We want to build a heavy-lift firefighting drone for city and industrial fire brigades. Crews can't get water onto upper floors, roofs or tank farms before the big appliances arrive. The aircraft hovers over the fire, aims by day and thermal camera, and drops six water-based extinguishing canisters one at a time, each within 1.5 seconds of the command. A canister weighs 25 kg, is 242 mm across and 553 mm long, and has a 10 mm thick eye on top with a 14 mm hole. That makes 150 kg of payload. No canister may fall because power is lost.

It runs on batteries and should hover for at least 6 minutes fully loaded, with a fifth of the charge left. Crews bring it on a truck, so packed up it has to fit a floor space of 1.8 by 1.5 m and stay under 1.3 m high. Two people set it up without a toolbox. Four people lift it off the truck, so keep it under 140 kg with batteries and without canisters. Batteries are changed by hand, no pack over 25 kg. Expect smoke, spray, rain and rough ground. Allow 2 g for gusts and hard landings, and don't let the failure of one motor be a certain crash.

We'll make 60 a year. Build cost should stay under 35,000 dollars without the batteries. We're a metalworking shop: we don't laminate composites, and a mould has to pay for itself within two years' production.

---

**What has to be lifted**

I start with the mass. Six canisters are 150 kg, and I budget 126 kg for the aircraft with its batteries, so take-off is 276 kg, or 2,710 N. The design cases are a hover at that weight, full thrust on one arm, a canister pulling at 2 g (25 × 9.81 × 2 = 490 N), and a 2 g landing.

Four single rotors would each carry 69 kg, and a failed motor would bring the aircraft down. Eight rotors on eight arms survive that. But at 1.6 m diameter with 60 mm between discs, they need a ring 4.3 m across and twice as many hinges. I put two contra-rotating rotors on each of four arms. The motor diagonal is then 2.5 m, and each rotor carries 34.5 kg.

Hover time sets the diameter. A pair lifts 677 N. Over a 1.6 m disc the air goes down at √(677 / (2 × 1.2 × 2.01)) = 11.8 m/s, an ideal 8 kW a pair. A 1.2 m disc needs a third more. I estimate 28 N m at 1,650 rpm for each rotor, or 4.8 kW at the shaft. Eight of them, at 90% efficiency, draw 43 kW, about 620 A at 69 V. Two 46 Ah packs give 92 × 0.8 / 620 h = 7.1 minutes. With 1.2 m rotors that falls to about 5.3, so the large rotors stay.

**Drives**

Each motor is a direct-drive outrunner rated at 34 N m, with 60 N m peak, against 28 in hover. A smaller geared motor would add a gearbox and its lubrication to eight drives. I buy the wound stator, 138 by 40 mm, and the magnet ring, and we turn the 7075 base and bell ourselves. The shaft runs in two 6004 bearings; 705 N of peak thrust is small beside their static rating of about 5 kN. The blades are bought in matched carbon pairs and fold on bushes in a milled hub. Friction washers hold them, and flight pulls them straight.

A 160 A controller sits on each side of the pod, close to its motor. The pod bracket is milled from one 6061 block, so both motors and the tube clamp refer to one piece.

**Arms that fold without leaning on a latch**

If the arms folded upward, lift would try to fold them, and the latch would carry 1,410 N × 0.81 m = 1.14 kN m: 13 kN at an 88 mm lever. With upright hinge pins, lift doesn't turn the arm about its pivot at all. The arm's sleeve sits in a fork on two 12 mm pins 88 mm apart, one the pivot, the other the lock. The moment becomes a couple between the fork's lugs, 82.8 mm apart: 6.9 kN per pin at each lug, or about 61 MPa in shear. The pins are hardened 420 stainless. The lock screws into a self-locking nut, and a tommy bar through its knob replaces the spanner. Dropped into a third hole, the same pin holds the arm folded at 120 degrees.

The arm tube is drawn 7075, 60 by 2.5 mm. Where it leaves the sleeve it sees 1,410 × 736 mm, and 166 MPa. Carbon tube of the same size would save under 2 kg over four arms, out of 276. We would have to buy it in, so the cost aim decides for aluminium. A fitted bolt at each end keeps the rotor axis upright.

**Frame, packs and legs**

Two packs side by side set the frame's opening, 640 by 430 mm. Four 40 by 100 by 3 mm box beams meet in milled 7075 corner blocks that are also the hinge forks. Welding would soften heat-treated beams at the corners, so prongs enter the beams with 0.3 mm a side for epoxy, and screws hold them. Even if one beam took an arm's whole 1.23 kN m, its plain section would see 63 MPa.

The packs stand in a cradle of laser-cut, folded 5052 sheet, riveted in. They drop onto blind-mating sockets. A wide guide and a narrow key let each in one way round only, and one star knob clamps both.

The legs are 30 by 2 mm 7075 tube, splayed 10 degrees, so the skids stand 824 mm apart. Their length holds the canisters 149 mm off the ground; legs 100 mm shorter would leave 49 mm, too little on rough ground. At 2 g on flat ground each leg carries 1,354 N, and bends at its socket's mouth with 189 MPa. The skids are 25 by 3 mm tube, because a 2 mm wall would yield with that load at a skid's tip. Split clamps join all the gear's tubes, so a bent one can be replaced. A guard rail round the canisters stops them swinging into the legs.

**Dropping one canister at a time**

Hooks can open under load, and electromagnets drop everything when power fails. I use a 10 mm pin through the canister's eye, drawn by a self-locking push rod. With the sway pad's 90 N the pin carries 580 N; at a total friction factor of 0.4 it takes 230 N to pull, and the rod gives 400. The 25 mm stroke takes 1 s. The slot's flared mouth guides the eye in, and a hexagon key winds the rod by hand. Canisters go from opposite places in turn, so only one is ever out of balance.

The camera is a bought two-axis unit, on soft dampers 560 mm ahead of the middle, clear of the canisters. Its motors give 0.3 N m; a 330 g camera hung 10 mm off its axis asks 0.03.

**Wiring and covers**

Two copper busbars join the packs under a cover. One 35 mm² pair runs to each pod through the hinge and tube, with 155 A in hover. Folding draws some 70 mm of cable, which free bows in the frame supply. The flight electronics and push rods run on 12 V, converted from a fused pack output that stays live with the motors switched off, so canisters can be hung safely.

Small covers and the release box are sintered in PA12 with no tool, at 60 to 240 a year. The nose and tail covers are large and alike, 120 a year from one mould. I estimate 130 dollars each with the tool against 370 printed. The tool pays if its quoted price, spread over two years' 240 covers, keeps each below 370. Whatever angle, tube or plate can do is sawn or laser-cut, with hardly any milling.

**Building and servicing it**

Beams, corner blocks and leg sockets are bonded and screwed first, then come gear, rack, cradle and avionics. Each arm is a finished unit with its motors tested before the blades go on. It comes off by two pins, two power lugs on the busbars and one signal plug.

**Check against the brief**

- Payload 150 kg: to be tested. One pod should give about 1,150 N, but the packs' 1,200 A hold all four together to about (1,200 / 675)^(2/3) = 1.47 times the weight.
- Hover 6 minutes: 7.1 calculated for 276 kg, which falls to about 6.5 at 292 kg; to be tested.
- Packed size: met with all blades laid back along the arms, about 1.57 by 1.36 m and 1.26 m high, against 1.8 by 1.5 and 1.3.
- Under 140 kg: missed by about 2 kg. The budget is 126 kg, but the model's pieces add up to 136.5. Some 11 m of 35 mm² cable at 0.4 kg/m and 1 kg of thinner leads bring the aircraft to 142 kg, and take-off to 292. Those 2 kg must come off, and whatever the stronger packs add; where has to be worked out. The sums before this list are for 276 kg: at 292, the weight's forces and the hover torques are 6% higher, and the hover currents 9%.
- Packs under 25 kg, changed by hand: the weight is met as drawn, 20 kg each; the stronger packs must keep under 25 too. They go in over a rim 1.12 m up, so that lift is to be tested.
- Set-up without a toolbox: met for arms, blades and packs; hanging the canisters over the guard is to be tested.
- Drop within 1.5 s: 1 s at the rod's rated speed, to be tested under load. Without power the pins stay shut.
- 2 g: met for arm tubes, legs on flat ground, releases and skids. At 292 kg the arm tubes see 169 MPa and the legs 200, and 7075 yields at about 500; a release needs 230 N of the rod's 400. The rack and cradle, and legs on rough ground, where two may take the load while a skid catches, have to be worked out. A full 2 g quarter-load at a skid's tip, at 292 kg, gives 1,432 × 289 / 1,022 = 405 MPa. With a 2 mm wall it would reach the tube's yield; the 3 mm wall cuts the stress by a quarter for 0.4 kg.
- One motor lost: to be tested. At equal shares, its partner would need 292 × 9.81 / 4 = 716 N, more than its 705 N peak, and canisters dropped at once could hit people. So the flight controller must be set to shift lift when a motor fails: with 500 N here and at the opposite pod, the other two carry (292 × 9.81 − 1,000) / 2 = 932 N each, of 1,150. The lone motor then gives about 28 × 500 / 338 = 41 N m, and the four in the stronger pods 28 × 932 / 677 = 39, against their rated 34. At 130 A for 28 N m, the controllers pass up to 190 A against their rated 160. How long motors and controllers bear that must be worked out for the descent, and the test must show that they all stay cool enough to land.
- Smoke, spray and rain: to be tested. The motors are open for cooling, and rely on coated windings, sealed bearings and drains. The stator's order doesn't name that coating yet, nor the bearings' order their seals; both must.
- Rough ground: met for stones up to 130 mm high. The canisters hang 149 mm up, and in a 2 g landing the legs give some 9 mm.
- Cost: not costed; the parts list has to be priced against the 35,000 dollars before release. Aluminium arms, laser-cut sheet, toolless small covers and one mould for both end covers serve it.

Two safety needs are missed. If one pack drops out, a loaded hover at 292 kg asks about 675 A of a 600 A pack, so the load must go. That could hit people, so each pack with its socket must bring a full aircraft down alone; the current with a reserve for control, the time a descent takes, and the pack, fuse and socket that carry it have to be worked out, and may add mass. And the stop button lies between the rotors; while they turn, the aircraft is stopped by radio. A hand-held stop on its own radio link must cut both packs on the ground, should the first link fail, but neither a stray press nor a fault in it may cut them in flight. How its receiver tells the ground from flight, and what it does when it fails, has to be worked out.

The model that follows has neither the stronger packs nor the hand-held stop, and is still about 2 kg too heavy. It can't be released until all three are put right.

design.py (build123d, millimetres) builds the pieces and their assembly, and ends with product, the parts list, where each made piece names the folder of its shop programs. Its other words: bodies: what moves as one, the first standing still; joins: how the copies of a body hold; joints: a tree, each at 0 in the pose drawn; stops: copies that meet at the end of a range; cables: drawn only; order: each copy with the way it comes from, and how far; show: about six seconds of the product at work; yearly: how many are made in a year; spec: the ratings, loads, sizes and flows of such a product; drives: what moves each axis; tools: tool points with their payload; balances: it walks, flies, swims or balances. Part 1 of 4:

FILE: design.py
"""Heavy-lift firefighting drone: four folding arms, eight coaxial rotors, six 25 kg canisters."""

import math
from collections import namedtuple

from build123d import *


# ---------------------------------------------------------------- sizes
LEAD_IN = 0.5  # chamfer of bores and shaft ends
CLAMP_PLAY = 0.1  # a clamp's bore over its tube, before it is drawn shut
BOND_PLAY = 0.2  # a bonded bore over its tube
PRINT_PLAY = 0.2  # round a printed piece in its seat
RUBBER_GRIP = 0.3  # caps, plugs and grommets are squeezed by this on each side
SLIT = 2
CLEAR = {3: 3.4, 4: 4.5, 5: 5.5, 6: 6.6, 8: 9}  # clearance holes by thread
PITCH = {3: 0.5, 4: 0.7, 5: 0.8, 6: 1, 8: 1.25, 12: 1, 16: 1.5, 19: 1}
CAP_HEAD = {3: (5.5, 2.5), 4: (7, 3), 5: (8.5, 4), 6: (10, 5), 8: (13, 6)}  # ISO 4762: head, key
BUTTON_HEAD = {4: (7.6, 2.5), 5: (9.5, 3), 6: (10.5, 4), 8: (14, 5)}  # ISO 7380: head, key
LOCK_NUT = {5: (8, 4.7, 6.2), 6: (10, 5.2, 7), 8: (13, 6.8, 9.2)}  # ISO 7040: across flats, hexagon, height
BOARD_TAP, COVER_TAP, BRIDGE_TAP, CLEVIS_TAP, SHAFT_TAP, PLATE_TAP, BLOCK_TAP = 8, 10, 12, 12, 12, 14, 15  # depths of blind threads
TAPPING_D, TAPPING_HEAD, TAPPING_PILOT = 4.2, 8, 3.3
FITTED_D, FITTED_SHANK, FITTED_L, FITTED_HEAD = 9, 63.5, 80, (13, 5.3)  # DIN 609 M8 x 80
CONE_WASHER = (18, 8.4, 2)  # DIN 6796 M8, as tightened
RIVET_D, RIVET_HOLE, RIVET_FLOAT, RIVET_HEAD = 4.8, 4.9, 5.5, 10  # the wider hole lies under the head, and takes up a bend's scatter
RIVET_NUT_D, RIVET_NUT_HOLE, RIVET_NUT_HEAD, RIVET_NUT_LIP, RIVET_NUT_L, RIVET_NUT_TAP = 5.9, 6, 9, 1, 8.7, 4.5  # M4, as set
SHEET, BEND_R, PLATE = 2.28, 2.5, 4.76
BEND_OUT = SHEET + BEND_R
COVER_WALL = 2

# Frame: four box beams on the prongs of four corner blocks
ARM_Z = 1070
FRAME_X, FRAME_Y = 320, 215  # half sizes inside the beams; each arm's axis passes through a corner of these
BEAM_W, BEAM_H, BEAM_WALL, BEAM_R = 40, 100, 3, 2
FRAME_BOTTOM, FRAME_TOP = ARM_Z - BEAM_H / 2, ARM_Z + BEAM_H / 2
SIDE_BEAM_L, END_BEAM_L = 2 * (FRAME_X - BEAM_W), 2 * (FRAME_Y - BEAM_W)
BEAM_SCREW_PAIR, BEAM_SCREW_Y = 47, 8.5
BEAM_SCREWS = [(14, 0), (BEAM_SCREW_PAIR, -BEAM_SCREW_Y), (BEAM_SCREW_PAIR, BEAM_SCREW_Y)]  # from a beam's end, and across it
FACE_SCREW_X = 30  # from a side beam's end to the pair of screws in its outer face
WINDOW_W, WINDOW_H, WINDOW_R = 32, 36, 5  # guards the button behind it
SWITCH_D, SWITCH_HOLE, SWITCH_HEAD, SWITCH_L, SWITCH_TRAVEL, BUTTON_D = 19, 19.5, 22, 30, 2.5, 14.5
CABLE_WAY_D, NOSE_WAY_Y, NOSE_WAY_Z = 16, 90, 1098  # cable ways through the end beams

# Corner block and arm sleeve, in the arm's frame: x along the arm from the frame's inner corner
PRONG_L, PRONG_PLAY, PRONG_CHAMFER = 58, 0.3, 1.5  # epoxy fills the play, whatever the box section's scatter
PRONG_W, PRONG_H = BEAM_W - 2 * (BEAM_WALL + PRONG_PLAY), BEAM_H - 2 * (BEAM_WALL + PRONG_PLAY)
BLOCK_BACK, BLOCK_WALL, BLOCK_FILLET, BLOCK_WAY = 20, 5, 10, (28, 62, 10)
FORK_H, FORK_GAP, FORK_WEB_Y = PRONG_H, 72.2, 40
FORK_WINDOW_X, FORK_WINDOW = 27, (32, 52, 10)
FACE_SCREW_Z = (PRONG_H + FORK_GAP) / 4
HINGE_X, HINGE_Y, EAR_R, FOLD, STOP_PLAY = 60, 44, 14, 120, 0.1
STOW_LEVER, STOW_D, STOW_LOBE_R, STOW_EAR_R = 24, 12.5, 10, 11  # the lock pin's third holes, in sleeve and fork, meet when the arm is folded
PIN_D, PIN_PLAY, PIVOT_HEAD_D, PIVOT_HEAD_H = 12, 0.05, 18, 3
CLIP_GROOVE, CLIP_T, CLIP_SLOT = 11.5, 1, 1.1  # DIN 471, 12 x 1
KNOB_D, KNOB_H = 28, 30
TOMMY_D, TOMMY_L, TOMMY_WALL, TOMMY_Z = 8, 100, 1.5, 19  # ISO 8752; it lies across the arm
LOCK_M, LOCK_L, LOCK_SHANK_L, LOCK_RELIEF, LOCK_NECK = 8, FORK_H + 12, FORK_H - 0.5, 2, 6.2
ANCHOR_D, ANCHOR_T, ANCHOR_H, ANCHOR_SCREWS = 12, 1.5, 11, (14, 22)  # the lock pin's nut, under the fork
BUSH_OD, BUSH_L, BUSH_FLANGE, BUSH_LIP = 14, 12, 20, 1
COLLAR_D, COLLAR_FLATS, SLEEVE_H, SLEEVE_BACK, SLEEVE_END = 72, 68, 70, HINGE_X - EAR_R, 134
EAR_FRONT, TUBE_SEAT_X, SLEEVE_BOLT_X = HINGE_X + STOW_LEVER + STOW_LOBE_R, 56, 120
ARM_L, ARM_D, ARM_WALL = 870, 60, 2.5  # to the rotors' axis; the tube has the 60 mm of the drives' standard clamp
ARM_BORE = ARM_D - 2 * ARM_WALL
ARM_CABLE_D, SIGNAL_D, LEAD_D, BEND_FACTOR = 12, 5, 4, 3.25  # a cable's tightest bend, in diameters
POWER_TRACK, SIGNAL_TRACK = 13, 22.5  # through the hinge the cables lie one over another, so that all bend alike
FUNNEL, FUNNEL_NOSE, FUNNEL_ROWS = (52, 68, 23), 2, [(-28, 47, 64), (-17, 29, 57), (-7, 20, 54), (0, 18, 54), (7, 22, 57)]  # station, width, height
GRIP_FLANGE, GRIP_LIP, GRIP_MOUTH, GRIP_BELL_X, GRIP_END = 60, 2, 50, 72, 132  # the cable clamp in the arm's root
GRIP_WEB, GRIP_POCKETS, GRIP_POCKET_L = 12, (60, 96), 30

# Pod, about the rotors' axis
POD_L, POD_W, POD_H, POD_R, POD_WALL, POD_POST = 144, 120, 100, 8, 4, 18
POD_SEAT_X, POD_COLLAR_X, POD_BOLT_X, POD_SLIT_X = -35, -119, -106, -78
POD_SCREW_X, POD_SCREW_Y = 64, 52
POD_SIDE_WINDOW, POD_FRONT_WINDOW = (84, 64, 8), (64, 64, 8)
ESC_L, ESC_H, ESC_T, ESC_FIN, ESC_FINS, ESC_EAR, ESC_SCREW_Z = 110, 104, 46, 8, 13, 4, 22
REAR_COVER_L, FRONT_COVER_L, REAR_SCREW_Z, COVER_SEAT = 24, 15, -10, 6
STROBE, STROBE_Y, STROBE_Z, LAMP_WAY_Y, LAMP_WAY_Z, LAMP_WAY_D = (44, 13, 12), 45, 19, 43, 8, 6
NAV_LAMP = (22, 56, 4)

# Motor, from its foot
FOOT_D, FOOT_T, FOOT_PCD, FOOT_VENTS, FOOT_VENT_D, FOOT_VENT_R, FOOT_WEB = 148, 5, 70, 12, 18, 62, 14
FOOT_DRAINS, FOOT_DRAIN_D, FOOT_DRAIN_R = 4, 5, 41  # the trough inside the stator empties through the motor plate's windows
STATOR_D, STATOR_BORE, STATOR_Z, STATOR_H, STATOR_SLOTS, COIL_OVERHANG = 138, 96, 11, 40, 36, 4
STATOR_SHOULDER, STATOR_RING, TOWER_D, GLUE_GAP, AIR_GAP, MAGNETS = 102, 89, 52, 0.06, 0.6, 42
BEARING_BORE, BEARING_RACE, BEARING_OD, BEARING_W, BEARING_Z, BEARING_STOP = 20, 27, 42, 12, (8, 44), 38  # 6004 C3
BEARING_SEAT = BEARING_OD - 0.035  # the outer rings go into the warmed tower: tight up to 90 C, and held by retaining compound beyond
TOWER_H = BEARING_Z[1] + BEARING_W
SHIM_T, SPACER_D, SHAFT_PRESS, SHAFT_HEAD_H, RETAINER_T = 1, 26, 0.07, 4, 6
BELL_D, BELL_BORE, BELL_Z, BELL_TOP, BELL_BOSS_D, BELL_BOSS_Z, BELL_EDGE = 152, 148, 9, 61, 64, 69, 3
BELL_CEILING, MAGNET_TOP, BELL_SHOULDER = TOWER_H + SHIM_T, STATOR_Z + STATOR_H + 1, 144
BELL_VENTS, BELL_VENT_R, BELL_SPOKE, BELL_VENT_FILLET = 8, (38, 67), 9, 5

# Propeller
HUB_W, HUB_T, HUB_END_R, HUB_SCREW_X, HUB_SCREW_Y, BLADE_X = 48, 10, 16, 19, 14, 48
ROOT_W, ROOT_T, ROOT_L, ROOT_EDGE = 36, 18, 30, 1
BLADE_BUSH_D, BLADE_PLAY, WASHER_D, WASHER_STOCK, WASHER_SQUEEZE = 12, 0.2, 24, 1, 0.1
WASHER_T = WASHER_STOCK - WASHER_SQUEEZE  # as squeezed between root and hub, which sets the blade's friction
HUB_H, HUB_BLOCK_L = HUB_T + ROOT_T + 2 * WASHER_T, 2 * (BLADE_X - ROOT_W / 2 - STOP_PLAY)
BLADE_Z, BLADE_FOLD = BELL_BOSS_Z + HUB_T + WASHER_T + ROOT_T / 2, 90
BLADE_ROWS = [  # from the bolt: station, chord, thickness, pitch angle, rise
    (28, 33, 15, 0, 0), (45, 37, 14.5, 3, 0), (75, 50, 13, 13, 0), (120, 76, 12, 20, 2), (180, 94, 11, 21, 4), (260, 94, 10.5, 18, 8),
    (360, 83, 9, 15, 14), (470, 71, 7.5, 13, 22), (580, 60, 6, 11, 30), (680, 51, 5, 9, 38), (730, 43, 4, 8, 42), (752, 26, 2.5, 8, 44)]
TRAILING_EDGE = 0.7
ROTOR_ANGLES = (-16, 102, 82, 144, 84, -3, -7, 126)  # upper and lower rotor of each arm in turn
ROTOR_HANDS = (-1, 1, 1, -1, -1, 1, 1, -1)  # 1: anticlockwise from above

# Landing gear; places on a leg are measured along it from the skid's axis
SKID_D, SKID_WALL, SKID_L, SKID_CAP_D, SKID_CAP_L, CAP_END = 25, 3, 1136, 34, 42, 4
LEG_D, LEG_X, SPLAY, TUBE_WALL = 30, 260, 10, 2
SKID_Z = SKID_CAP_D / 2
LEG_SPAN = (FRAME_BOTTOM - SKID_Z) / math.cos(math.radians(SPLAY))
SKID_Y = FRAME_Y + BEAM_W / 2 + LEG_SPAN * math.sin(math.radians(SPLAY))
GUARD_D, GUARD_AT, GUARD_INSET, RAIL_L, TIE_X, BRACE_AT = 20, 254, 55, 972, 470, 560
GUARD_Y = SKID_Y - GUARD_AT * math.sin(math.radians(SPLAY)) - GUARD_INSET * math.cos(math.radians(SPLAY))
GUARD_Z = SKID_Z + GUARD_AT * math.cos(math.radians(SPLAY)) - GUARD_INSET * math.sin(math.radians(SPLAY))
TEE_WALL, TEE_FLAT, TEE_FLOOR, TEE_GRIP, TEE_BOLT, TEE_FILLET, SKID_TEE_R = 4, 3, 2, 28, 14, 7, 10.5
TEE_STEM_PLAY = 0.8  # lets a tee's jaws shut on the through tube before the stem's tube stops them
SOCKET_L, SOCKET_FLOOR, SOCKET_BOLT, SOCKET_SLIT, SOCKET_SEAT = 90, 14, 74, 46, 7
SOCKET_FLANGE, SOCKET_SCREW_X, SOCKET_SPOT = (72, 38, 12), LEG_X - SIDE_BEAM_L / 2 + BEAM_SCREW_PAIR, 11
CLAMP_W, CLAMP_H, CLAMP_LUG, CLAMP_SCREW = 24, 28, 15, 8  # lug and screw: beyond the bore

# Cradle and batteries
PACK, PACK_X, PACK_Z, PACK_R = (250, 350, 320), 157, 865, 15
PACK_RIBS, PACK_RIB_PITCH, PACK_LID = 10, 22, 40
PACK_HANDLE = (150, 42, 26, 12)  # length, height over the lid, width, thickness
PACK_PLAY, LEDGE_L, LEDGE_W, PACK_RAMP, PACK_RIM = 1, 34, 60, (8, 28), (2, 6, 7)  # the ramps lead a pack into its bay from 9 aside
INNER_X, OUTER_X, FLOOR_Z = PACK_X - PACK[0] / 2 - PACK_PLAY - SHEET, PACK_X + PACK[0] / 2 + PACK_PLAY, PACK_Z - SHEET
TRUSS_H, TRUSS_W, TRUSS_BAR, TRUSS_POST, TRUSS_FILLET = FRAME_TOP - PACK_Z, 330, 22, 60, 10
FOOT_FLANGE, FOOT_RIVET, INNER_FOOT_W, INNER_FOOT_RIVETS = 26, 16, 130, (-40, 0, 40)
OUTER_TAB_W, OUTER_TAB_RIVETS, OUTER_TOP_W, OUTER_TOP_RIVETS = 100, (-30, 30), 200, (-80, -35, 35, 80)
OUTER_TAB_Y = (TRUSS_W - OUTER_TAB_W) / 2
END_FLANGE, END_FLANGE_H, END_RIVET, END_RIVETS = 28, 90, 18, (-25, 25)
TRUSS_SHIM, TRUSS_SHIM_T = (20, 80, 3), 0.46  # none to two fill the gap between an inner truss and a side beam
TRUSS_WAY_Y, TRUSS_WAY_Z, TRUSS_WAY_D = 190, 1094, 22
LANES = (296, 310)  # each arm's pair of cables rises in a lane of its own, between truss and end beam
CLEAT_FOOT, CLEAT_SHELF, CLEAT_SHELF_Z, CLEAT_LIP, FLOOR_NOTCH_X = (24, 3), 14, 885, 4, 267
GUIDE_W, KEY_W, GUIDE_L, GUIDE_T, GUIDE_Z, GUIDE_SCREWS = 58, 40, 150, 12, 975, (-50, 50)  # a wide guide and a narrow key: a pack goes in one way round
BRIDGE_W, BRIDGE_H, BRIDGE_Z, BRIDGE_SCREW_Y, PACK_CLAMP, PACK_CLAMP_T = 40, 24, 1104, 12, (128, 40), 6.35
BUMPER_X, BUMPER_D, BUMPER_H, BUMPER_SQUEEZE, KNOB_STUD = 54, 20, 8, 1, 20  # the clamp seats on the bridge, and its bumpers press on the packs
BRIDGE_TOP = BRIDGE_Z + BRIDGE_H / 2
LEDGE_H = BRIDGE_TOP - BUMPER_H + BUMPER_SQUEEZE - PACK_Z
PLUG_FLANGE, PLUG_BODY, PLUG_UP, PLUG_SCREW_Y = (44, 116, 10), (30, 76), 35, 48  # battery socket
BUS_Y, BUS_Z, BUS_L, BUS_W, BUS_T, LUG_X, LUG_T = 22, 837, 404, 30, 3.04, 190, 2.4
BUS_COVER, BUS_COVER_SCREWS = (464, 124, 50), [(x, y) for x in (-100, 100) for y in (-55, 55)]
POWER_BOX, POWER_BOX_AT, POWER_WALL, POWER_FINS, FIN_PITCH, FIN_GAP, FIN_DEPTH = (146, 100, 54), (-44, -125), 3, 7, 18, 10, 7
POWER_BOARD, POWER_BOARD_HOLES, POWER_BOARD_Y, POWER_SCREWS = (118, 82), (110, 74), 3.5, (134, 88)
POWER_POST_H, CONVERTER_H, CONVERTERS, GAP_PAD, GAP_PAD_AT = 12, 10.2, [(-42, -6), (-15, -6), (12, -6)], (78, 48, 2), (-15, -6)  # the converters hang under the board, on the pad
RELEASE_BOX, RELEASE_BOX_AT = (106, 100, 48), (98, -125)
RELEASE_BOARD, RELEASE_BOARD_HOLES, RELEASE_SCREWS = (80, 76), (70, 66), (94, 88)
BOARD_T, BOARD_POST_D, BOARD_POST_H, BOX_WAY_Z = 1.6, 8, 10, -18
SPINE_WAY, SPINE_WAY_X, DRAIN_D = (34, 54, 8), 42, 3  # in the cradle's floor, over the power board's sockets: plugs and fingers pass
SEAL, SEAL_T, SEAL_SLIT, SEAL_SCREW_Y, SEAL_FRAME = (42, 62, 12), 3, 0.4, 38, (48, 68, 15)  # shuts that way round the leads
SEAL_FRAME_H, SEAL_LUG_W, SEAL_SQUEEZE = 6, 12, 0.5
# Sockets, from the middle of their board
PACK_SOCKETS, LINK_SOCKET = [(-6, 31), (-28, 31)], (52.5, 0)
END_SOCKETS, STOP_SOCKETS, ENABLE_SOCKET = [(46, 20), (33, -20)], [(41, -2), (47, -20)], (33, 20)
RELEASE_LINK_SOCKET, RACK_HARNESS_SOCKET, RACK_SENSE_SOCKET = (-32, 10), (27, 0), (-8, -26)

# Nose and tail, from the end beam's outer face
END_X, TRAY_Z = FRAME_X + BEAM_W, FRAME_BOTTOM - SHEET
HOOD_Z, HOOD_LIP, HOOD_GAP, HOOD_WALL = 1005, FRAME_TOP + 3, 0.3, 2.5
HOOD_ROWS = [  # height, back, reach, half width, corner
    (HOOD_Z, -72, 78, 151, 38), (1045, -70, 75, 149, 40), (1085, -68, 65, 146, 42), (FRAME_TOP, -66, 40, 141, 40), (1140, -62, 12, 132, 32), (1150, -56, -6, 122, 22)]
HOOD_TOP = HOOD_ROWS[-1][0]
HOOD_SCREWS, WELL_D = [(-BEAM_W / 2, -110), (-BEAM_W / 2, 110)], 14
TRAY_L, TRAY_W, TRAY_NECK, TRAY_RIVETS = 46, 280, 224, (-90, 90)
BOOM_W, BOOM_FLANGE, BOOM_RIVETS, CAMERA_X = 66, 18, (18, 32), 200  # carries the camera out ahead of the canisters
RADAR, RADAR_Z, RADAR_SCREW_Y, RADAR_FLANGE = (44, 70, 14), 1055, 25, (80, 60)
AVIONICS_X, AVIONICS_SCREWS, AERIAL_Y = 25, (24, 36), 55
CONTROLLER, DAMPER_D, DAMPER_H, DAMPER_GRID, RADIO = (36, 90, 30), 12, 8, (22, 74), (36, 130, 24)
GNSS_X, GNSS_D, GNSS_H, GNSS_STALK, GNSS_FOOT, GNSS_M, GNSS_STUD = -31, 44, 16, 56, 22, 12, 8  # the antennas stand clear over the packs
GIMBAL_D, GIMBAL_H, CAMERA_D, CAMERA_W, CAMERA_DROP = 58, 20, 76, 62, 74
GIMBAL_PLATE, ISOLATOR_GRID, ISOLATOR_HOLE = (80, 64, 10), (60, 44), 8  # the gimbal hangs on four soft balls, clear of the rotors' shaking
ISOLATOR_D, ISOLATOR_H, ISOLATOR_HEAD, ISOLATOR_WALL = 18, 16, 13, 2  # as it hangs

# Rack; a station's sizes are from its pin's axis over the canister's
STATION_X, STATION_Y, STATION_Z = 318, 130, 728
RACK_SECTION, RACK_Z, RACK_RAIL_L, RACK_CROSS_L, RACK_BOLT_Y, RACK_ACCESS_D = 25, 760, 700, 508, 240, 10
RACK_CLAMP_AT, RACK_CLAMP_ARM = (RACK_Z + RACK_SECTION - SKID_Z) / math.cos(math.radians(SPLAY)), 50
RACK_CLAMP_BOLT = SKID_Y - RACK_CLAMP_AT * math.sin(math.radians(SPLAY)) - RACK_BOLT_Y
CLEVIS_L, CLEVIS_W, CLEVIS_R, CLEVIS_SLOT, CLEVIS_ROOF, CLEVIS_SCREW_X = 64, 30, 4, 14, 17, 19
FLARE_H, FLARE_ANGLE = 8, 30  # the slot's mouth finds an eye that comes 6 aside
ANGLE, BRACKET_TOP = (120, 40, 6), RACK_Z - STATION_Z  # the L bracket's stock
CLEVIS_BOTTOM, CLEVIS_TOP, CUP_SCREW_GRID = -16, BRACKET_TOP - ANGLE[2], (54, 18)
RELEASE_D, RELEASE_TIP, RELEASE_TAIL, STROKE = 10, -17, 33, 25
COUPLING_D, COUPLING_L, ROD_STUD = 14, 16, 8  # the floating joint between rod and pin
SLIDE_BUSH_D, SLIDE_BUSH_L, SLEEVE_FLANGE_D, SLEEVE_FLANGE_T, TIE_W, TIE_T, TIE_PLACES = 12, 20, 16, 2, 4.8, 1.3, (-170, -110, 110, 170)
PUSH_X, PUSH_CASE, PUSH_LOW, PUSH_ROD_D, PUSH_SCREW_Y, PUSH_SCREW_Z, BRACKET_W = 81, (62, 50, 36), -12, 8, 9, 10, 30
CUP_D, CUP_H, CUP_T, CUP_R, CUP_HOLE = 204, 28, 3.04, 8, 42
PAD_D, PAD_HOLE, PAD_T, PAD_SQUEEZE = 100, 74, 10, 3
CAN_D, CAN_L, CAN_SHOULDER, CAN_NOSE, CAN_SEAMS, EYE_R, EYE_T, EYE_HOLE = 242, 553, 71, 88, (118, 393), 14, 10, 14
CAN_TOP = CLEVIS_BOTTOM - CUP_T - PAD_T + PAD_SQUEEZE

ON_FLOOR = (Align.CENTER, Align.CENTER, Align.MIN)
HANGING = (Align.CENTER, Align.CENTER, Align.MAX)
FROM_LEFT = (Align.MIN, Align.CENTER)


# ---------------------------------------------------------------- shared features
def grid(length, width):
    """The corners of a rectangle about the origin."""
    return [(x * length / 2, y * width / 2) for x in (-1, 1) for y in (-1, 1)]


def facing(origin, normal):
    """The place of a screw or hole on the face with that outward normal."""
    return Location(Plane(origin, z_dir=normal))


def rounded(size):
    """A rectangle of length, width and corner radius about the origin."""
    with BuildSketch() as outline:
        RectangleRounded(*size)
    return outline.sketch


def half_section(points):
    """The (radius, height) outline of a round piece, for revolve."""
    with BuildSketch(Plane.XZ) as section:
        Polygon(*points, align=None)
    return section.sketch


def bore_section(d, low, high, low_open=True):
    """A bore with its lead-ins, for revolve."""
    r = d / 2
    start = [(r + LEAD_IN, low), (r, low + LEAD_IN)] if low_open else [(r, low)]
    return half_section([(0, low), *start, (r, high - LEAD_IN), (r + LEAD_IN, high), (0, high)])


def bore(d, depth, through=False):
    """The room of a bore that goes down from z = 0."""
    with BuildPart() as room:
        revolve(bore_section(d, -depth, 0, through), Axis.Z)
    return room.part


def tapped(m, depth):
    """The room of a blind tapped hole that goes down from z = 0: thread, then core drill and point."""
    core, end = (m - PITCH[m]) / 2, depth + 3 * PITCH[m]
    with BuildPart() as room:
        revolve(half_section([(0, 0), (m / 2, 0), (m / 2, -depth), (core, -depth), (core, -end), (0, -end - 0.6 * core)]), Axis.Z)
    return room.part


# A flange of a sheet piece: the middle of the line where its bend starts, the way it leaves the web, and its outside height.
Flange = namedtuple("Flange", "at heading width height up holes")


def flange(spec):
    """A square bend and its leg; holes are (along the bend, height, diameter)."""
    with BuildPart() as leg:
        with BuildSketch(Plane.XZ):
            with Locations((0, BEND_OUT)):
                Circle(BEND_OUT)
                Circle(BEND_R, mode=Mode.SUBTRACT)
            Rectangle(BEND_OUT, BEND_OUT, align=(Align.MIN, Align.MIN), mode=Mode.INTERSECT)
            with Locations((BEND_R, BEND_OUT)):
                Rectangle(SHEET, spec.height - BEND_OUT, align=(Align.MIN, Align.MIN))
        extrude(amount=spec.width / 2, both=True)
        for along, height, d in spec.holes:
            with Locations(facing((BEND_OUT, along * spec.up, height), (1, 0, 0))):
                Hole(d / 2, SHEET)
    flip = Location() if spec.up > 0 else Location((0, 0, SHEET), (180, 0, 0))
    return Location((*spec.at, 0), (0, 0, spec.heading)) * flip * leg.part


def bent_sheet(web, flanges):
    with BuildPart() as sheet:
        extrude(web, SHEET)
        add([flange(spec) for spec in flanges])
    return sheet.part


def flat_sheet(outline, thickness):
    with BuildPart() as sheet:
        extrude(outline, thickness)
    return sheet.part


# A hole that is drilled in a jig: where it starts, the face's outward normal, diameter and depth.
Drilled = namedtuple("Drilled", "at normal d depth")


def box_beam(length, width, height, wall, holes):
    """A box section along x."""
    with BuildPart() as beam:
        with BuildSketch(Plane.YZ):
            RectangleRounded(width, height, BEAM_R)
            Rectangle(width - 2 * wall, height - 2 * wall, mode=Mode.SUBTRACT)
        extrude(amount=length / 2, both=True)
        for hole in holes:
            with Locations(facing(hole.at, hole.normal)):
                Hole(hole.d / 2, hole.depth)
    return beam.part


# A round tube along z, with cross holes (height, diameter) along x.
Tube = namedtuple("Tube", "d wall start end holes")


def round_tube(tube):
    with BuildPart() as piece:
        with BuildSketch(Plane.XY.offset(tube.start)):
            Circle(tube.d / 2)
            Circle(tube.d / 2 - tube.wall, mode=Mode.SUBTRACT)
        extrude(amount=tube.end - tube.start)
        for height, d in tube.holes:
            with Locations(facing((0, 0, height), (1, 0, 0))):
                Hole(d / 2, tube.d)
    return piece.part


def flatted_circle(d, across):
    """A round boss with two flats for a bolt's head and nut; the flats face along y."""
    with BuildSketch() as boss:
        Circle(d / 2)
        Rectangle(2 * d, across, mode=Mode.INTERSECT)
    return boss.sketch


# ---------------------------------------------------------------- frame
def prong_screw_holes(length, side, insets=BEAM_SCREWS):
    return [Drilled((end * (length / 2 - inset), y, side * BEAM_H / 2), (0, 0, side), CLEAR[6], 2 * BEAM_WALL) for end in (-1, 1) for inset, y in insets]


FACE_SCREWS = grid(SIDE_BEAM_L - 2 * FACE_SCREW_X, 2 * FACE_SCREW_Z)
TRAY_HOLES = [(0, y) for y in TRAY_RIVETS] + grid(*BOOM_RIVETS)  # from the middle of an end beam's underside: across it, and along it
SIDE_BEAM_HOLES = prong_screw_holes(SIDE_BEAM_L, 1) + prong_screw_holes(SIDE_BEAM_L, -1, BEAM_SCREWS[1:]) + [
    Drilled((0, -BEAM_W / 2, 0), (0, -1, 0), SWITCH_HOLE, 2 * BEAM_WALL)] + [
    Drilled((x, BEAM_W / 2, z), (0, 1, 0), CLEAR[5], 2 * BEAM_WALL) for x, z in FACE_SCREWS] + [
    Drilled((side * (INNER_X + END_RIVET), -BEAM_W / 2, z), (0, -1, 0), RIVET_HOLE, 2 * BEAM_WALL) for side in (-1, 1) for z in END_RIVETS]
END_BEAM_HOLES = prong_screw_holes(END_BEAM_L, 1) + prong_screw_holes(END_BEAM_L, -1) + [
    Drilled((x, 0, BEAM_H / 2), (0, 0, 1), RIVET_HOLE, 2 * BEAM_WALL) for x in OUTER_TOP_RIVETS] + [
    Drilled((x, y, -BEAM_H / 2), (0, 0, -1), RIVET_HOLE, 2 * BEAM_WALL) for y, x in TRAY_HOLES] + [
    Drilled((side * NOSE_WAY_Y, BEAM_W / 2, NOSE_WAY_Z - ARM_Z), (0, 1, 0), CABLE_WAY_D, BEAM_W + 1) for side in (-1, 1)] + [
    Drilled((y, 0, BEAM_H / 2), (0, 0, 1), RIVET_NUT_HOLE, 2 * BEAM_WALL) for _, y in HOOD_SCREWS]


def make_side_beam():
    with BuildPart() as beam:
        add(box_beam(SIDE_BEAM_L, BEAM_W, BEAM_H, BEAM_WALL, SIDE_BEAM_HOLES))
        with BuildSketch(Plane.XZ.offset(-BEAM_W / 2)):
            RectangleRounded(WINDOW_W, WINDOW_H, WINDOW_R)
        extrude(amount=BEAM_WALL, mode=Mode.SUBTRACT)
    return beam.part


def make_end_beam():
    return box_beam(END_BEAM_L, BEAM_W, BEAM_H, BEAM_WALL, END_BEAM_HOLES)


def on_prong(along, across, side):
    """A point of the corner block, from the middle of a beam's end: along the beam, and outward across it."""
    out, way = Vector(1, side).normalized(), Vector(-1, side).normalized()
    point = way * (BEAM_W + along) + out * (BEAM_W / 2 + across)
    return (point.X, point.Y)


STOW_HOLE = (HINGE_X + STOW_LEVER * math.cos(math.radians(FOLD)), HINGE_Y + STOW_LEVER * math.sin(math.radians(FOLD)))
FORK_BORES = [(HINGE_X, HINGE_Y), (HINGE_X, -HINGE_Y), STOW_HOLE]


def block_outline():
    inner, (x, y) = on_prong(0, -PRONG_W / 2, 1), STOW_HOLE
    half = [(-BLOCK_BACK, inner[1] + inner[0] + BLOCK_BACK), on_prong(PRONG_L, -PRONG_W / 2, 1), on_prong(PRONG_L, PRONG_W / 2, 1),
            on_prong(-BLOCK_FILLET * 0.6, PRONG_W / 2, 1), (HINGE_X, HINGE_Y + EAR_R)]
    with BuildSketch(mode=Mode.PRIVATE) as stow_ear:
        with Locations(STOW_HOLE):
            Circle(STOW_EAR_R)
        with Locations((HINGE_X, HINGE_Y)):
            Circle(EAR_R)
        Polygon((x - 3 * STOW_EAR_R, HINGE_Y), (x, HINGE_Y), (x, y), align=None)
        make_hull()
    with BuildSketch() as outline:
        Polygon(*[(u, -v) for u, v in half], *reversed(half), align=None)
        with Locations((HINGE_X, 0)):
            SlotCenterToCenter(2 * HINGE_Y, 2 * EAR_R, rotation=90)
        add(stow_ear.sketch)
        fillet([v for v in outline.vertices() if -BLOCK_BACK - 1 < v.X < x - STOW_EAR_R], BLOCK_FILLET)
        fillet([v for v in outline.vertices() if v.X < -2 * BLOCK_BACK], 3)  # leads the prongs into the beams
    return outline.sketch


def block_crown():
    """Where the block keeps the beams' full height: between their ends and the fork."""
    half = [on_prong(0, -BEAM_W, 1), on_prong(0, BEAM_W / 2 + BLOCK_WALL * math.sqrt(2), 1)]
    with BuildSketch() as crown:
        Polygon(*[(x, -y) for x, y in half], *reversed(half), align=None)
    return crown.sketch


def fork_window():
    with BuildSketch() as window:
        with Locations((FORK_WINDOW_X, 0)):
            RectangleRounded(*FORK_WINDOW)
    return window.sketch


def fork_gap(low=-130, high=130):
    """The gap between the lugs, seen along the arm."""
    with BuildSketch() as gap:
        with Locations((low, 0)):
            RectangleRounded(high - low, FORK_GAP, BLOCK_FILLET, align=FROM_LEFT)
    return gap.sketch


# The webs between the lugs end here: one stops the open arm, the other the folded one
OPEN_STOP_X, FOLD_STOP_X = SLEEVE_BACK - STOP_PLAY, STOW_HOLE[0] - STOW_LOBE_R - STOP_PLAY
FORK_LEVELS = [(OPEN_STOP_X, ()), (FOLD_STOP_X, (-FORK_WEB_Y,)), (BLOCK_WALL, (-FORK_WEB_Y, FORK_WEB_Y))]
PRONG_HOLES = [on_prong(along, across, side) for side in (-1, 1) for along, across in BEAM_SCREWS]
FACE_HOLES = [((*on_prong(FACE_SCREW_X, PRONG_W / 2, side), z), tuple(Vector(1, side).normalized())) for side in (-1, 1) for z in (-FACE_SCREW_Z, FACE_SCREW_Z)]
ANCHOR_HOLES = [(HINGE_X, along - HINGE_Y) for along in ANCHOR_SCREWS]
SOCKET_HOLES = [on_prong(along - 2 * SOCKET_SCREW_X, across, side) for side in (-1, 1) for along, across in BEAM_SCREWS[1:]]


def make_corner_block():
    with BuildPart() as block:
        extrude(block_outline(), FORK_H / 2, both=True)
        extrude(block_outline() & block_crown(), BEAM_H / 2, both=True)
        extrude(fork_window(), BEAM_H, both=True, mode=Mode.SUBTRACT)
        for floor, sides in FORK_LEVELS:
            extrude(Plane.YZ.offset(floor) * fork_gap(*sides), 2 * HINGE_X, mode=Mode.SUBTRACT)
        extrude(Plane.YZ.offset(-BLOCK_WALL) * fork_gap(), -2 * PRONG_L, mode=Mode.SUBTRACT)
        extrude(Plane.YZ * rounded(BLOCK_WAY), 2 * BLOCK_WALL, both=True, mode=Mode.SUBTRACT)
        with BuildSketch(*[Plane((*on_prong(PRONG_L, 0, side), z), z_dir=(1, side, 0)) for side in (-1, 1) for z in (-PRONG_H / 2, PRONG_H / 2)]):
            RegularPolygon(PRONG_CHAMFER, 4)
        extrude(amount=BEAM_W / 2, both=True, mode=Mode.SUBTRACT)
        with Locations(*[(x, y, FORK_H / 2) for x, y in FORK_BORES]):
            add(bore(PIN_D, FORK_H, through=True), mode=Mode.SUBTRACT)
        with Locations(*PRONG_HOLES):
            Hole(6 / 2)
        with Locations(*[facing(at, normal) for at, normal in FACE_HOLES]):
            add(tapped(5, COVER_TAP), mode=Mode.SUBTRACT)
        with Locations(*[facing((x, y, -BEAM_H / 2), (0, 0, -1)) for x, y in SOCKET_HOLES]):
            add(tapped(6, BLOCK_TAP), mode=Mode.SUBTRACT)
        with Locations(*ANCHOR_HOLES):
            Cylinder(3 / 2, FORK_H, align=HANGING, mode=Mode.SUBTRACT)
    return block.part


def make_hinge_guide():
    """Lines the corner block's wall, and leads the arm's cables to the hinge on a wide curve."""
    with BuildPart() as guide:
        with BuildSketch(Plane.YZ.offset(-BLOCK_WALL)):
            RectangleRounded(*FUNNEL[:2], BLOCK_FILLET)
        extrude(amount=-FUNNEL[2])
        with BuildSketch(Plane.YZ.offset(-BLOCK_WALL)):
            RectangleRounded(*[size - 2 * PRINT_PLAY for size in BLOCK_WAY[:2]], BLOCK_WAY[2])
        extrude(amount=2 * BLOCK_WALL + FUNNEL_NOSE)
        for x, width, height in FUNNEL_ROWS:
            with BuildSketch(Plane.YZ.offset(x)):
                RectangleRounded(width, height, POD_R)
        loft(mode=Mode.SUBTRACT)
    return guide.part


# ---------------------------------------------------------------- arm
SLEEVE_STOW_HOLE = (HINGE_X + STOW_LEVER, HINGE_Y)
SLEEVE_BOLT = Drilled((SLEEVE_BOLT_X, -COLLAR_FLATS / 2, 0), (0, -1, 0), FITTED_D, COLLAR_FLATS + 1)


def ear_outline():
    """The sleeve's two ears and their lobes; the one ahead of the pivot lies on the fork's web when the arm is folded."""
    with BuildSketch() as ears:
        with Locations((HINGE_X, 0)):
            SlotCenterToCenter(2 * HINGE_Y, 2 * EAR_R, rotation=90)
        with Locations(SLEEVE_STOW_HOLE, (SLEEVE_STOW_HOLE[0], -HINGE_Y)):
            Circle(STOW_LOBE_R)
        make_hull()
    return ears.sketch


def sleeve_collar():
    """Flat on top and below like the ears, and at the sides for the fitted bolt."""
    with BuildSketch() as collar:
        add(flatted_circle(COLLAR_D, SLEEVE_H))
        Rectangle(COLLAR_FLATS, COLLAR_D, mode=Mode.INTERSECT)
    return collar.sketch


def make_arm_sleeve():
    """The tube is bonded in, and clocked by a fitted bolt that lies on its neutral axis."""
    with BuildPart() as sleeve:
        extrude(ear_outline(), SLEEVE_H / 2, both=True)
        extrude(Plane.YZ.offset(HINGE_X) * sleeve_collar(), SLEEVE_END - HINGE_X)
        with Locations(facing((SLEEVE_END, 0, 0), (1, 0, 0))):
            add(bore(ARM_D + BOND_PLAY, SLEEVE_END - TUBE_SEAT_X), mode=Mode.SUBTRACT)
        with Locations(facing((SLEEVE_BACK, 0, 0), (-1, 0, 0))):
            add(bore(ARM_BORE, TUBE_SEAT_X - SLEEVE_BACK), mode=Mode.SUBTRACT)
        with Locations((HINGE_X, HINGE_Y, SLEEVE_H / 2), (HINGE_X, -HINGE_Y, SLEEVE_H / 2)):
            add(bore(BUSH_OD, SLEEVE_H, through=True), mode=Mode.SUBTRACT)
        with Locations((*SLEEVE_STOW_HOLE, SLEEVE_H / 2)):
            add(bore(STOW_D, SLEEVE_H, through=True), mode=Mode.SUBTRACT)
        with Locations(facing(SLEEVE_BOLT.at, SLEEVE_BOLT.normal)):
            add(bore(FITTED_D, SLEEVE_BOLT.depth), mode=Mode.SUBTRACT)
    return sleeve.part


ARM_TUBE = Tube(ARM_D, ARM_WALL, TUBE_SEAT_X, ARM_L + POD_SEAT_X, [])
ARM_TUBE_HOLES = [Drilled((0, ARM_D / 2, SLEEVE_BOLT_X), (0, 1, 0), FITTED_D, ARM_D + 1), Drilled((ARM_D / 2, 0, ARM_L + POD_BOLT_X), (1, 0, 0), FITTED_D, ARM_D + 1)]


def drilled_tube(tube, holes):
    with BuildPart() as piece:
        add(round_tube(tube))
        for hole in holes:
            with Locations(facing(hole.at, hole.normal)):
                Hole(hole.d / 2, hole.depth)
    return piece.part


def make_arm_tube():
    return drilled_tube(ARM_TUBE, ARM_TUBE_HOLES)


GRIP_BACK = SLEEVE_BACK - GRIP_LIP


def cable_clamp_room():
    """Half of the cables' grooves, and of the bell mouth that bends them when the arm is folded."""
    bend = BEND_FACTOR * ARM_CABLE_D
    with BuildPart() as room:
        with BuildSketch():
            with Locations((GRIP_BACK, 0)):
                Rectangle(GRIP_BELL_X - GRIP_BACK, bend, align=(Align.MIN, Align.MIN))
            with Locations((GRIP_BELL_X, bend)):
                Circle(bend - ARM_CABLE_D / 2, mode=Mode.SUBTRACT)
        extrude(amount=GRIP_MOUTH, both=True)
        with BuildSketch(Plane.YZ.offset(GRIP_BACK)):
            Circle(GRIP_MOUTH / 2)
        extrude(amount=GRIP_END, mode=Mode.INTERSECT)
        with BuildSketch(Plane.YZ.offset(GRIP_BACK)):
            for z, d in ((POWER_TRACK, ARM_CABLE_D), (SIGNAL_TRACK, SIGNAL_D)):
                with Locations((0, -z), (0, z)):
                    Circle(d / 2 - RUBBER_GRIP)
        extrude(amount=GRIP_END - GRIP_BACK)
        split(bisect_by=Plane.ZX)
    return room.part


def make_cable_clamp():
    """One of two like rubber halves that line the arm's root and grip its cables; the fitted bolt keeps them in."""
    with BuildPart() as half:
        with BuildSketch(Plane.YZ.offset(GRIP_BACK)):
            Circle(GRIP_FLANGE / 2)
        extrude(amount=GRIP_LIP)
        with BuildSketch(Plane.YZ.offset(GRIP_BACK)):
            Circle(ARM_BORE / 2 + RUBBER_GRIP)
        extrude(amount=GRIP_END - GRIP_BACK)
        split(bisect_by=Plane.ZX)
        add(cable_clamp_room(), mode=Mode.SUBTRACT)
        with Locations(*[(x, GRIP_WEB, 0) for x in GRIP_POCKETS]):
            Box(GRIP_POCKET_L, ARM_D, ARM_D, align=(Align.MIN, Align.MIN, Align.CENTER), mode=Mode.SUBTRACT)
        with Locations(facing((SLEEVE_BOLT_X, 0, 0), (0, 1, 0))):
            Hole(FITTED_D / 2 - RUBBER_GRIP)
    return half.part


PIN_R = (PIN_D - PIN_PLAY) / 2
PIVOT_L = FORK_H + CLIP_SLOT + 2.4
PIVOT_SHANK = [(PIN_R - LEAD_IN, -PIVOT_L), (PIN_R, -PIVOT_L + LEAD_IN), (PIN_R, 0), (PIVOT_HEAD_D / 2, 0)]
PIVOT_HEAD = [(PIVOT_HEAD_D / 2, PIVOT_HEAD_H - LEAD_IN), (PIVOT_HEAD_D / 2 - LEAD_IN, PIVOT_HEAD_H)]


def make_pivot_pin():
    with BuildPart() as pin:
        revolve(half_section([(0, -PIVOT_L), *PIVOT_SHANK, *PIVOT_HEAD, (0, PIVOT_HEAD_H)]), Axis.Z)
        with BuildSketch(Plane.XY.offset(-FORK_H)):
            Circle(PIN_D)
            Circle(CLIP_GROOVE / 2, mode=Mode.SUBTRACT)
        extrude(amount=-CLIP_SLOT, mode=Mode.SUBTRACT)
    return pin.part


LOCK_SHANK = [(LOCK_M / 2 - 0.8, -LOCK_L), (LOCK_M / 2, 0.8 - LOCK_L), (LOCK_M / 2, -LOCK_SHANK_L), (PIN_R - 0.8, -LOCK_SHANK_L), (PIN_R, 1.5 - LOCK_SHANK_L),
              (PIN_R, 0), (KNOB_D / 2 - 1, 0), (KNOB_D / 2, 1)]
LOCK_CROWN = [(KNOB_D / 2, KNOB_H - 2), (KNOB_D / 2 - 2, KNOB_H)]


def make_lock_pin():
    """Its plain shank takes the shear in fork and sleeve; knob and tommy bar screw its tail into a self-locking nut."""
    with BuildPart() as pin:
        revolve(half_section([(0, -LOCK_L), *LOCK_SHANK, *LOCK_CROWN, (0, KNOB_H)]), Axis.Z)
        with BuildSketch(Plane.XY.offset(-LOCK_SHANK_L)):
            Circle(PIN_D)
            Circle(LOCK_NECK / 2, mode=Mode.SUBTRACT)
        extrude(amount=-LOCK_RELIEF, mode=Mode.SUBTRACT)
        with Locations(facing((0, 0, TOMMY_Z), (0, 1, 0))):
            Hole(TOMMY_D / 2)
    return pin.part


# ---------------------------------------------------------------- pod
POD_SCREWS = grid(2 * POD_SCREW_X, 2 * POD_SCREW_Y)
FOOT_SCREWS = grid(FOOT_PCD / math.sqrt(2), FOOT_PCD / math.sqrt(2))
ESC_SCREWS = grid(2 * POD_SCREW_X, 2 * ESC_SCREW_Z)
HUB_SCREWS = grid(2 * HUB_SCREW_X, 2 * HUB_SCREW_Y)
POD_BOLT = Drilled((POD_BOLT_X, 0, COLLAR_FLATS / 2), (0, 0, 1), FITTED_D, COLLAR_FLATS + 1)


def pod_chamber():
    """The wiring room: a cross between the corner posts, less the tube's socket."""
    x, y, post_x, post_y, socket = POD_L / 2 - POD_WALL, POD_W / 2 - POD_WALL, POD_L / 2 - POD_POST, POD_W / 2 - POD_POST, COLLAR_D / 2
    half = [(x, post_y), (post_x, post_y), (post_x, y), (-post_x, y), (-post_x, socket), (POD_SEAT_X, socket)]
    with BuildSketch() as chamber:
        Polygon(*half, *[(u, -v) for u, v in reversed(half)], align=None)
        fillet([v for v in chamber.vertices() if (v.X, abs(v.Y)) not in ((post_x, post_y), (POD_SEAT_X, socket))], POD_R)
    return chamber.sketch


def pod_relief():
    """The pocket over and under the tube's socket."""
    with BuildSketch() as relief:
        with Locations((POD_WALL - POD_L / 2, 0)):
            RectangleRounded(POD_L / 2 - POD_POST, POD_W - 2 * POD_POST, POD_R, align=FROM_LEFT)
    return relief.sketch


def make_pod_bracket():
    with BuildPart() as bracket:
        with BuildSketch():
            RectangleRounded(POD_L, POD_W, POD_WALL)
        extrude(amount=POD_H / 2, both=True)
        extrude(pod_chamber(), POD_H, both=True, mode=Mode.SUBTRACT)
        for side in (-1, 1):
            extrude(Pos(0, 0, side * COLLAR_D / 2) * pod_relief(), side * POD_H, mode=Mode.SUBTRACT)
        extrude(Plane.YZ.offset(POD_COLLAR_X) * flatted_circle(COLLAR_D, COLLAR_FLATS), -POD_COLLAR_X - POD_L / 2)
        with Locations(facing((POD_COLLAR_X, 0, 0), (-1, 0, 0))):
            add(bore(ARM_D + CLAMP_PLAY, POD_SEAT_X - POD_COLLAR_X), mode=Mode.SUBTRACT)
        with Locations((POD_SLIT_X, 0, 0)):
            Box(POD_L, POD_W, SLIT, align=(Align.MAX, Align.CENTER, Align.CENTER), mode=Mode.SUBTRACT)
        with Locations(POD_BOLT.at):  # the fitted bolt stands the rotors' axis upright, and draws the slit shut
            add(bore(FITTED_D, POD_BOLT.depth), mode=Mode.SUBTRACT)
        with BuildSketch(Plane.XZ.offset(POD_W / 2), Plane.XZ.offset(POD_WALL - POD_W / 2)):
            RectangleRounded(*POD_SIDE_WINDOW)
        extrude(amount=-POD_WALL, mode=Mode.SUBTRACT)
        with BuildSketch(Plane.YZ.offset(POD_L / 2)):
            RectangleRounded(*POD_FRONT_WINDOW)
        extrude(amount=-POD_WALL, mode=Mode.SUBTRACT)
        with Locations(*[facing((x, y, side * POD_H / 2), (0, 0, side)) for x, y in POD_SCREWS for side in (-1, 1)]):
            add(tapped(6, PLATE_TAP), mode=Mode.SUBTRACT)
        with Locations(*[facing((x, side * POD_W / 2, z), (0, side, 0)) for x, z in ESC_SCREWS for side in (-1, 1)],
                       *[facing((end * POD_L / 2, side * POD_SCREW_Y, z), (end, 0, 0)) for end, z in ((1, 0), (-1, REAR_SCREW_Z)) for side in (-1, 1)]):
            add(tapped(4, COVER_TAP), mode=Mode.SUBTRACT)
        with Locations(*[facing((-POD_L / 2, side * LAMP_WAY_Y, LAMP_WAY_Z), (-1, 0, 0)) for side in (-1, 1)]):
            Hole(LAMP_WAY_D / 2, POD_POST + POD_R)
    return bracket.part


def motor_plate_outline():
    with BuildSketch() as plate:
        RectangleRounded(POD_L, POD_W, POD_WALL)
        Circle(BEARING_OD / 2, mode=Mode.SUBTRACT)
        with Locations(*POD_SCREWS, *FOOT_SCREWS):
            Circle(CLEAR[6] / 2, mode=Mode.SUBTRACT)
        with Locations((-52, 0), (52, 0)):  # the motor's leads, and its draught for the controllers
            RectangleRounded(30, 60, POD_R, mode=Mode.SUBTRACT)
        with Locations((0, -44), (0, 44)):
            SlotOverall(64, 16, mode=Mode.SUBTRACT)
    return plate.sketch


def make_motor_plate():
    return flat_sheet(motor_plate_outline(), PLATE)


def pod_cover(length, taper, screw_x):
    """A hood along z on an end of the pod bracket; its x is the pod's height."""
    with BuildPart() as cover:
        for wall, mode in ((0, Mode.ADD), (COVER_WALL, Mode.SUBTRACT)):
            for height, inset in ((0, 0), (0.65 * length, 0.3 * taper), (length - wall, taper)):
                with BuildSketch(Plane.XY.offset(height)):
                    RectangleRounded(POD_H - 2 * (inset + wall), POD_W - 2 * wall - inset, POD_R + inset - wall)
            loft(mode=mode)
        with Locations((screw_x, -POD_SCREW_Y, 0), (screw_x, POD_SCREW_Y, 0)):
            Cylinder(6.5, length, align=ON_FLOOR)
        with Locations((screw_x, -POD_SCREW_Y, length), (screw_x, POD_SCREW_Y, length)):
            CounterBoreHole(CLEAR[4] / 2, 4.2, length - COVER_SEAT)
    return cover.part


def make_front_cover():
    with BuildPart() as cover:
        add(pod_cover(FRONT_COVER_L, 14, 0))
        with Locations((0, 0, FRONT_COVER_L)):
            Hole(LAMP_WAY_D, 2 * COVER_WALL)
        with BuildSketch(Plane.XY.offset(FRONT_COVER_L)):
            with GridLocations(48, 14, 2, 5):
                SlotOverall(14, 4)  # vents
        extrude(amount=-2 * COVER_WALL, mode=Mode.SUBTRACT)
    return cover.part

def make_rear_cover():
    with BuildPart() as cover:
        add(pod_cover(REAR_COVER_L, 6, REAR_SCREW_Z))
        Hole(COLLAR_D / 2 + LEAD_IN)
        with Locations((LAMP_WAY_Z, -LAMP_WAY_Y, REAR_COVER_L), (LAMP_WAY_Z, LAMP_WAY_Y, REAR_COVER_L)):
            Hole(LAMP_WAY_D / 2, 2 * COVER_WALL)
    return cover.part


# ---------------------------------------------------------------- motor
STATOR_SEAT = STATOR_BORE - GLUE_GAP
BASE_OUTSIDE = [(TOWER_D / 2 - LEAD_IN, TOWER_H), (TOWER_D / 2, TOWER_H - LEAD_IN), (TOWER_D / 2, STATOR_Z + STATOR_H),
                (STATOR_SEAT / 2 - LEAD_IN, STATOR_Z + STATOR_H), (STATOR_SEAT / 2, STATOR_Z + STATOR_H - LEAD_IN), (STATOR_SEAT / 2, STATOR_Z),
                (STATOR_SHOULDER / 2, STATOR_Z), (STATOR_SHOULDER / 2, FOOT_T), (FOOT_D / 2 - 1, FOOT_T), (FOOT_D / 2, FOOT_T - 1), (FOOT_D / 2, 0)]
BASE_UPPER_SEAT = [(BEARING_SEAT / 2 + LEAD_IN, TOWER_H), (BEARING_SEAT / 2, TOWER_H - LEAD_IN), (BEARING_SEAT / 2, BEARING_Z[1]), (BEARING_STOP / 2, BEARING_Z[1])]
BASE_LOWER_SEAT = [(BEARING_SEAT / 2 + LEAD_IN, 0), (BEARING_SEAT / 2, LEAD_IN), (BEARING_SEAT / 2, BEARING_Z[0] + BEARING_W), (BEARING_STOP / 2, BEARING_Z[0] + BEARING_W)]


def base_trough():
    with BuildSketch() as trough:
        Circle(STATOR_RING / 2)
        Circle(TOWER_D / 2, mode=Mode.SUBTRACT)
    return trough.sketch


def make_motor_base():
    with BuildPart() as base:
        revolve(half_section([*BASE_OUTSIDE, *BASE_LOWER_SEAT, *reversed(BASE_UPPER_SEAT)]), Axis.Z)
        extrude(Pos(0, 0, FOOT_WEB) * base_trough(), TOWER_H, mode=Mode.SUBTRACT)
        with PolarLocations(FOOT_VENT_R, FOOT_VENTS):
            Hole(FOOT_VENT_D / 2)
        with PolarLocations(FOOT_DRAIN_R, FOOT_DRAINS):
            Hole(FOOT_DRAIN_D / 2)
        with Locations(*FOOT_SCREWS):
            Hole(6 / 2)
    return base.part


BELL_SEAT = BEARING_BORE - SHAFT_PRESS
BELL_OUTSIDE = [(BELL_BOSS_D / 2 - LEAD_IN, BELL_BOSS_Z), (BELL_BOSS_D / 2, BELL_BOSS_Z - LEAD_IN), (BELL_BOSS_D / 2, BELL_TOP + 2), (BELL_BOSS_D / 2 + 2, BELL_TOP),
                (BELL_D / 2 - BELL_EDGE, BELL_TOP), (BELL_D / 2, BELL_TOP - BELL_EDGE), (BELL_D / 2, BELL_Z)]
BELL_INSIDE = [(BELL_BORE / 2 + LEAD_IN, BELL_Z), (BELL_BORE / 2, BELL_Z + LEAD_IN), (BELL_BORE / 2, MAGNET_TOP), (BELL_SHOULDER / 2, MAGNET_TOP),
               (BELL_SHOULDER / 2, BELL_CEILING), (BELL_SEAT / 2, BELL_CEILING)]
BELL_MOUTH = [(BELL_SEAT / 2, BELL_BOSS_Z - LEAD_IN), (BELL_SEAT / 2 + LEAD_IN, BELL_BOSS_Z)]


def bell_vents():
    with BuildSketch() as vents:
        Circle(BELL_VENT_R[1])
        Circle(BELL_VENT_R[0], mode=Mode.SUBTRACT)
        with PolarLocations(0, BELL_VENTS, start_angle=180 / BELL_VENTS):
            Rectangle(BELL_D, BELL_SPOKE, align=FROM_LEFT, mode=Mode.SUBTRACT)
        fillet(vents.vertices().filter_by(lambda v: abs(v.Y) > 1), BELL_VENT_FILLET)
    return vents.sketch


def make_motor_bell():
    with BuildPart() as bell:
        revolve(half_section([*BELL_OUTSIDE, *BELL_INSIDE, *BELL_MOUTH]), Axis.Z)
        extrude(bell_vents(), BELL_BOSS_Z, mode=Mode.SUBTRACT)
        with Locations(*HUB_SCREWS):
            Hole(6 / 2)
    return bell.part


SHAFT_END, RETAINER_SCREWS = BEARING_Z[0] + LEAD_IN, [(-5.5, 0), (5.5, 0)]  # two, so that neither hand of rotation undoes them
SHAFT_OUTSIDE = [(BEARING_BORE / 2 - LEAD_IN, SHAFT_END), (BEARING_BORE / 2, SHAFT_END + LEAD_IN), (BEARING_BORE / 2, BELL_BOSS_Z), ((SPACER_D - 0.05) / 2, BELL_BOSS_Z)]
SHAFT_HEAD = [((SPACER_D - 0.05) / 2, BELL_BOSS_Z + SHAFT_HEAD_H - LEAD_IN), (SPACER_D / 2 - LEAD_IN, BELL_BOSS_Z + SHAFT_HEAD_H)]  # pilots the hub


def make_motor_shaft():
    with BuildPart() as shaft:
        revolve(half_section([(0, SHAFT_END), *SHAFT_OUTSIDE, *SHAFT_HEAD, (0, BELL_BOSS_Z + SHAFT_HEAD_H)]), Axis.Z)
        with Locations(*[facing((x, y, SHAFT_END), (0, 0, -1)) for x, y in RETAINER_SCREWS]):
            add(tapped(5, SHAFT_TAP), mode=Mode.SUBTRACT)
    return shaft.part


# A plain turned ring: outside, bore and length.
Ring = namedtuple("Ring", "d bore length")
BEARING_SPACER = Ring(SPACER_D, BEARING_BORE + 0.5, BEARING_Z[1] - BEARING_Z[0] - BEARING_W)
BLADE_BUSH = Ring(BLADE_BUSH_D - BLADE_PLAY, 8.1, ROOT_T + 2 * WASHER_T)  # its bolt is tightened home, and clamps it between hub and cap


def ring(size):
    with BuildPart() as piece:
        Cylinder(size.d / 2, size.length, align=ON_FLOOR)
        Hole(size.bore / 2)
    return piece.part


def make_bearing_spacer():
    return ring(BEARING_SPACER)


def make_shaft_retainer():
    with BuildPart() as retainer:
        Cylinder(SPACER_D / 2, RETAINER_T, align=ON_FLOOR)
        with Locations(*RETAINER_SCREWS):
            Hole(CLEAR[5] / 2)
    return retainer.part


# ---------------------------------------------------------------- propeller
def hub_outline():
    x, y = HUB_BLOCK_L / 2, HUB_W / 2
    reach = math.hypot(BLADE_X - x, y)
    angle = math.atan2(y, x - BLADE_X) - math.acos(HUB_END_R / reach)
    tip = (BLADE_X + HUB_END_R * math.cos(angle), HUB_END_R * math.sin(angle))
    with BuildSketch() as outline:
        with BuildLine():
            Polyline((0, y), (x, y), tip)
            ThreePointArc(tip, (BLADE_X + HUB_END_R, 0), (tip[0], -tip[1]))
            Polyline((tip[0], -tip[1]), (x, -y), (0, -y))
            mirror(about=Plane.YZ)
        make_face()
    return outline.sketch


def make_propeller_hub():
    with BuildPart() as hub:
        extrude(hub_outline(), HUB_T)
        Box(HUB_BLOCK_L, HUB_W, HUB_H, align=ON_FLOOR)  # stops the folded blades
        with Locations((0, 0, HUB_H)):
            add(bore(SPACER_D, HUB_H, through=True), mode=Mode.SUBTRACT)
        with Locations(*HUB_SCREWS):
            Hole(CLEAR[6] / 2)
        with Locations((-BLADE_X, 0), (BLADE_X, 0)):
            Hole(8 / 2)
    return hub.part


def hub_cap_outline():
    with BuildSketch() as cap:
        add(hub_outline())
        Circle(BEARING_BORE / 2, mode=Mode.SUBTRACT)
        with Locations(*HUB_SCREWS):
            Circle(CLEAR[6] / 2, mode=Mode.SUBTRACT)
        with Locations((-BLADE_X, 0), (BLADE_X, 0)):
            Circle(8.2 / 2, mode=Mode.SUBTRACT)
    return cap.sketch


def make_hub_cap():
    return flat_sheet(hub_cap_outline(), PLATE)


def make_blade_bush():
    return ring(BLADE_BUSH)


# ---------------------------------------------------------------- landing gear
def tee_floor(through):
    """From the through tube's axis to the end of the tube in the stem."""
    return through / 2 + TEE_FLOOR


def tee_outline(through, stem):
    r, half, end = through / 2 + TEE_WALL, stem / 2 + TEE_FLAT, tee_floor(through) + TEE_GRIP
    with BuildSketch() as outline:
        if through < stem:  # the flats run on past the skid, for its bolt
            with Locations((-through / 2 - TEE_FLAT, 0)):
                Rectangle(through / 2 + TEE_FLAT + end, 2 * half, align=FROM_LEFT)
            fillet(outline.vertices().group_by(Axis.X)[0], SKID_TEE_R)
        elif through > stem:
            Circle(r)
            Rectangle(end, 2 * half, align=FROM_LEFT)
            fillet([v for v in outline.vertices() if 0 < v.X < r], TEE_FILLET)
        else:
            Circle(r)
            Polygon((0, -r), (r, -half), (end, -half), (end, half), (r, half), (0, r), align=None)
    return outline.sketch


def tee_stem(stem):
    return flatted_circle(stem + 2 * TEE_WALL, stem + 2 * TEE_FLAT)


def tee_bolts(through, stem):
    """Along the stem; a skid is pinned as well, so that it can't creep in a sliding landing."""
    return [tee_floor(through) + TEE_BOLT] + [0] * (through < stem)


def tee_stem_play(through, stem):
    """Wide where the through tube is held by the jaws alone."""
    return CLAMP_PLAY if through < stem else TEE_STEM_PLAY
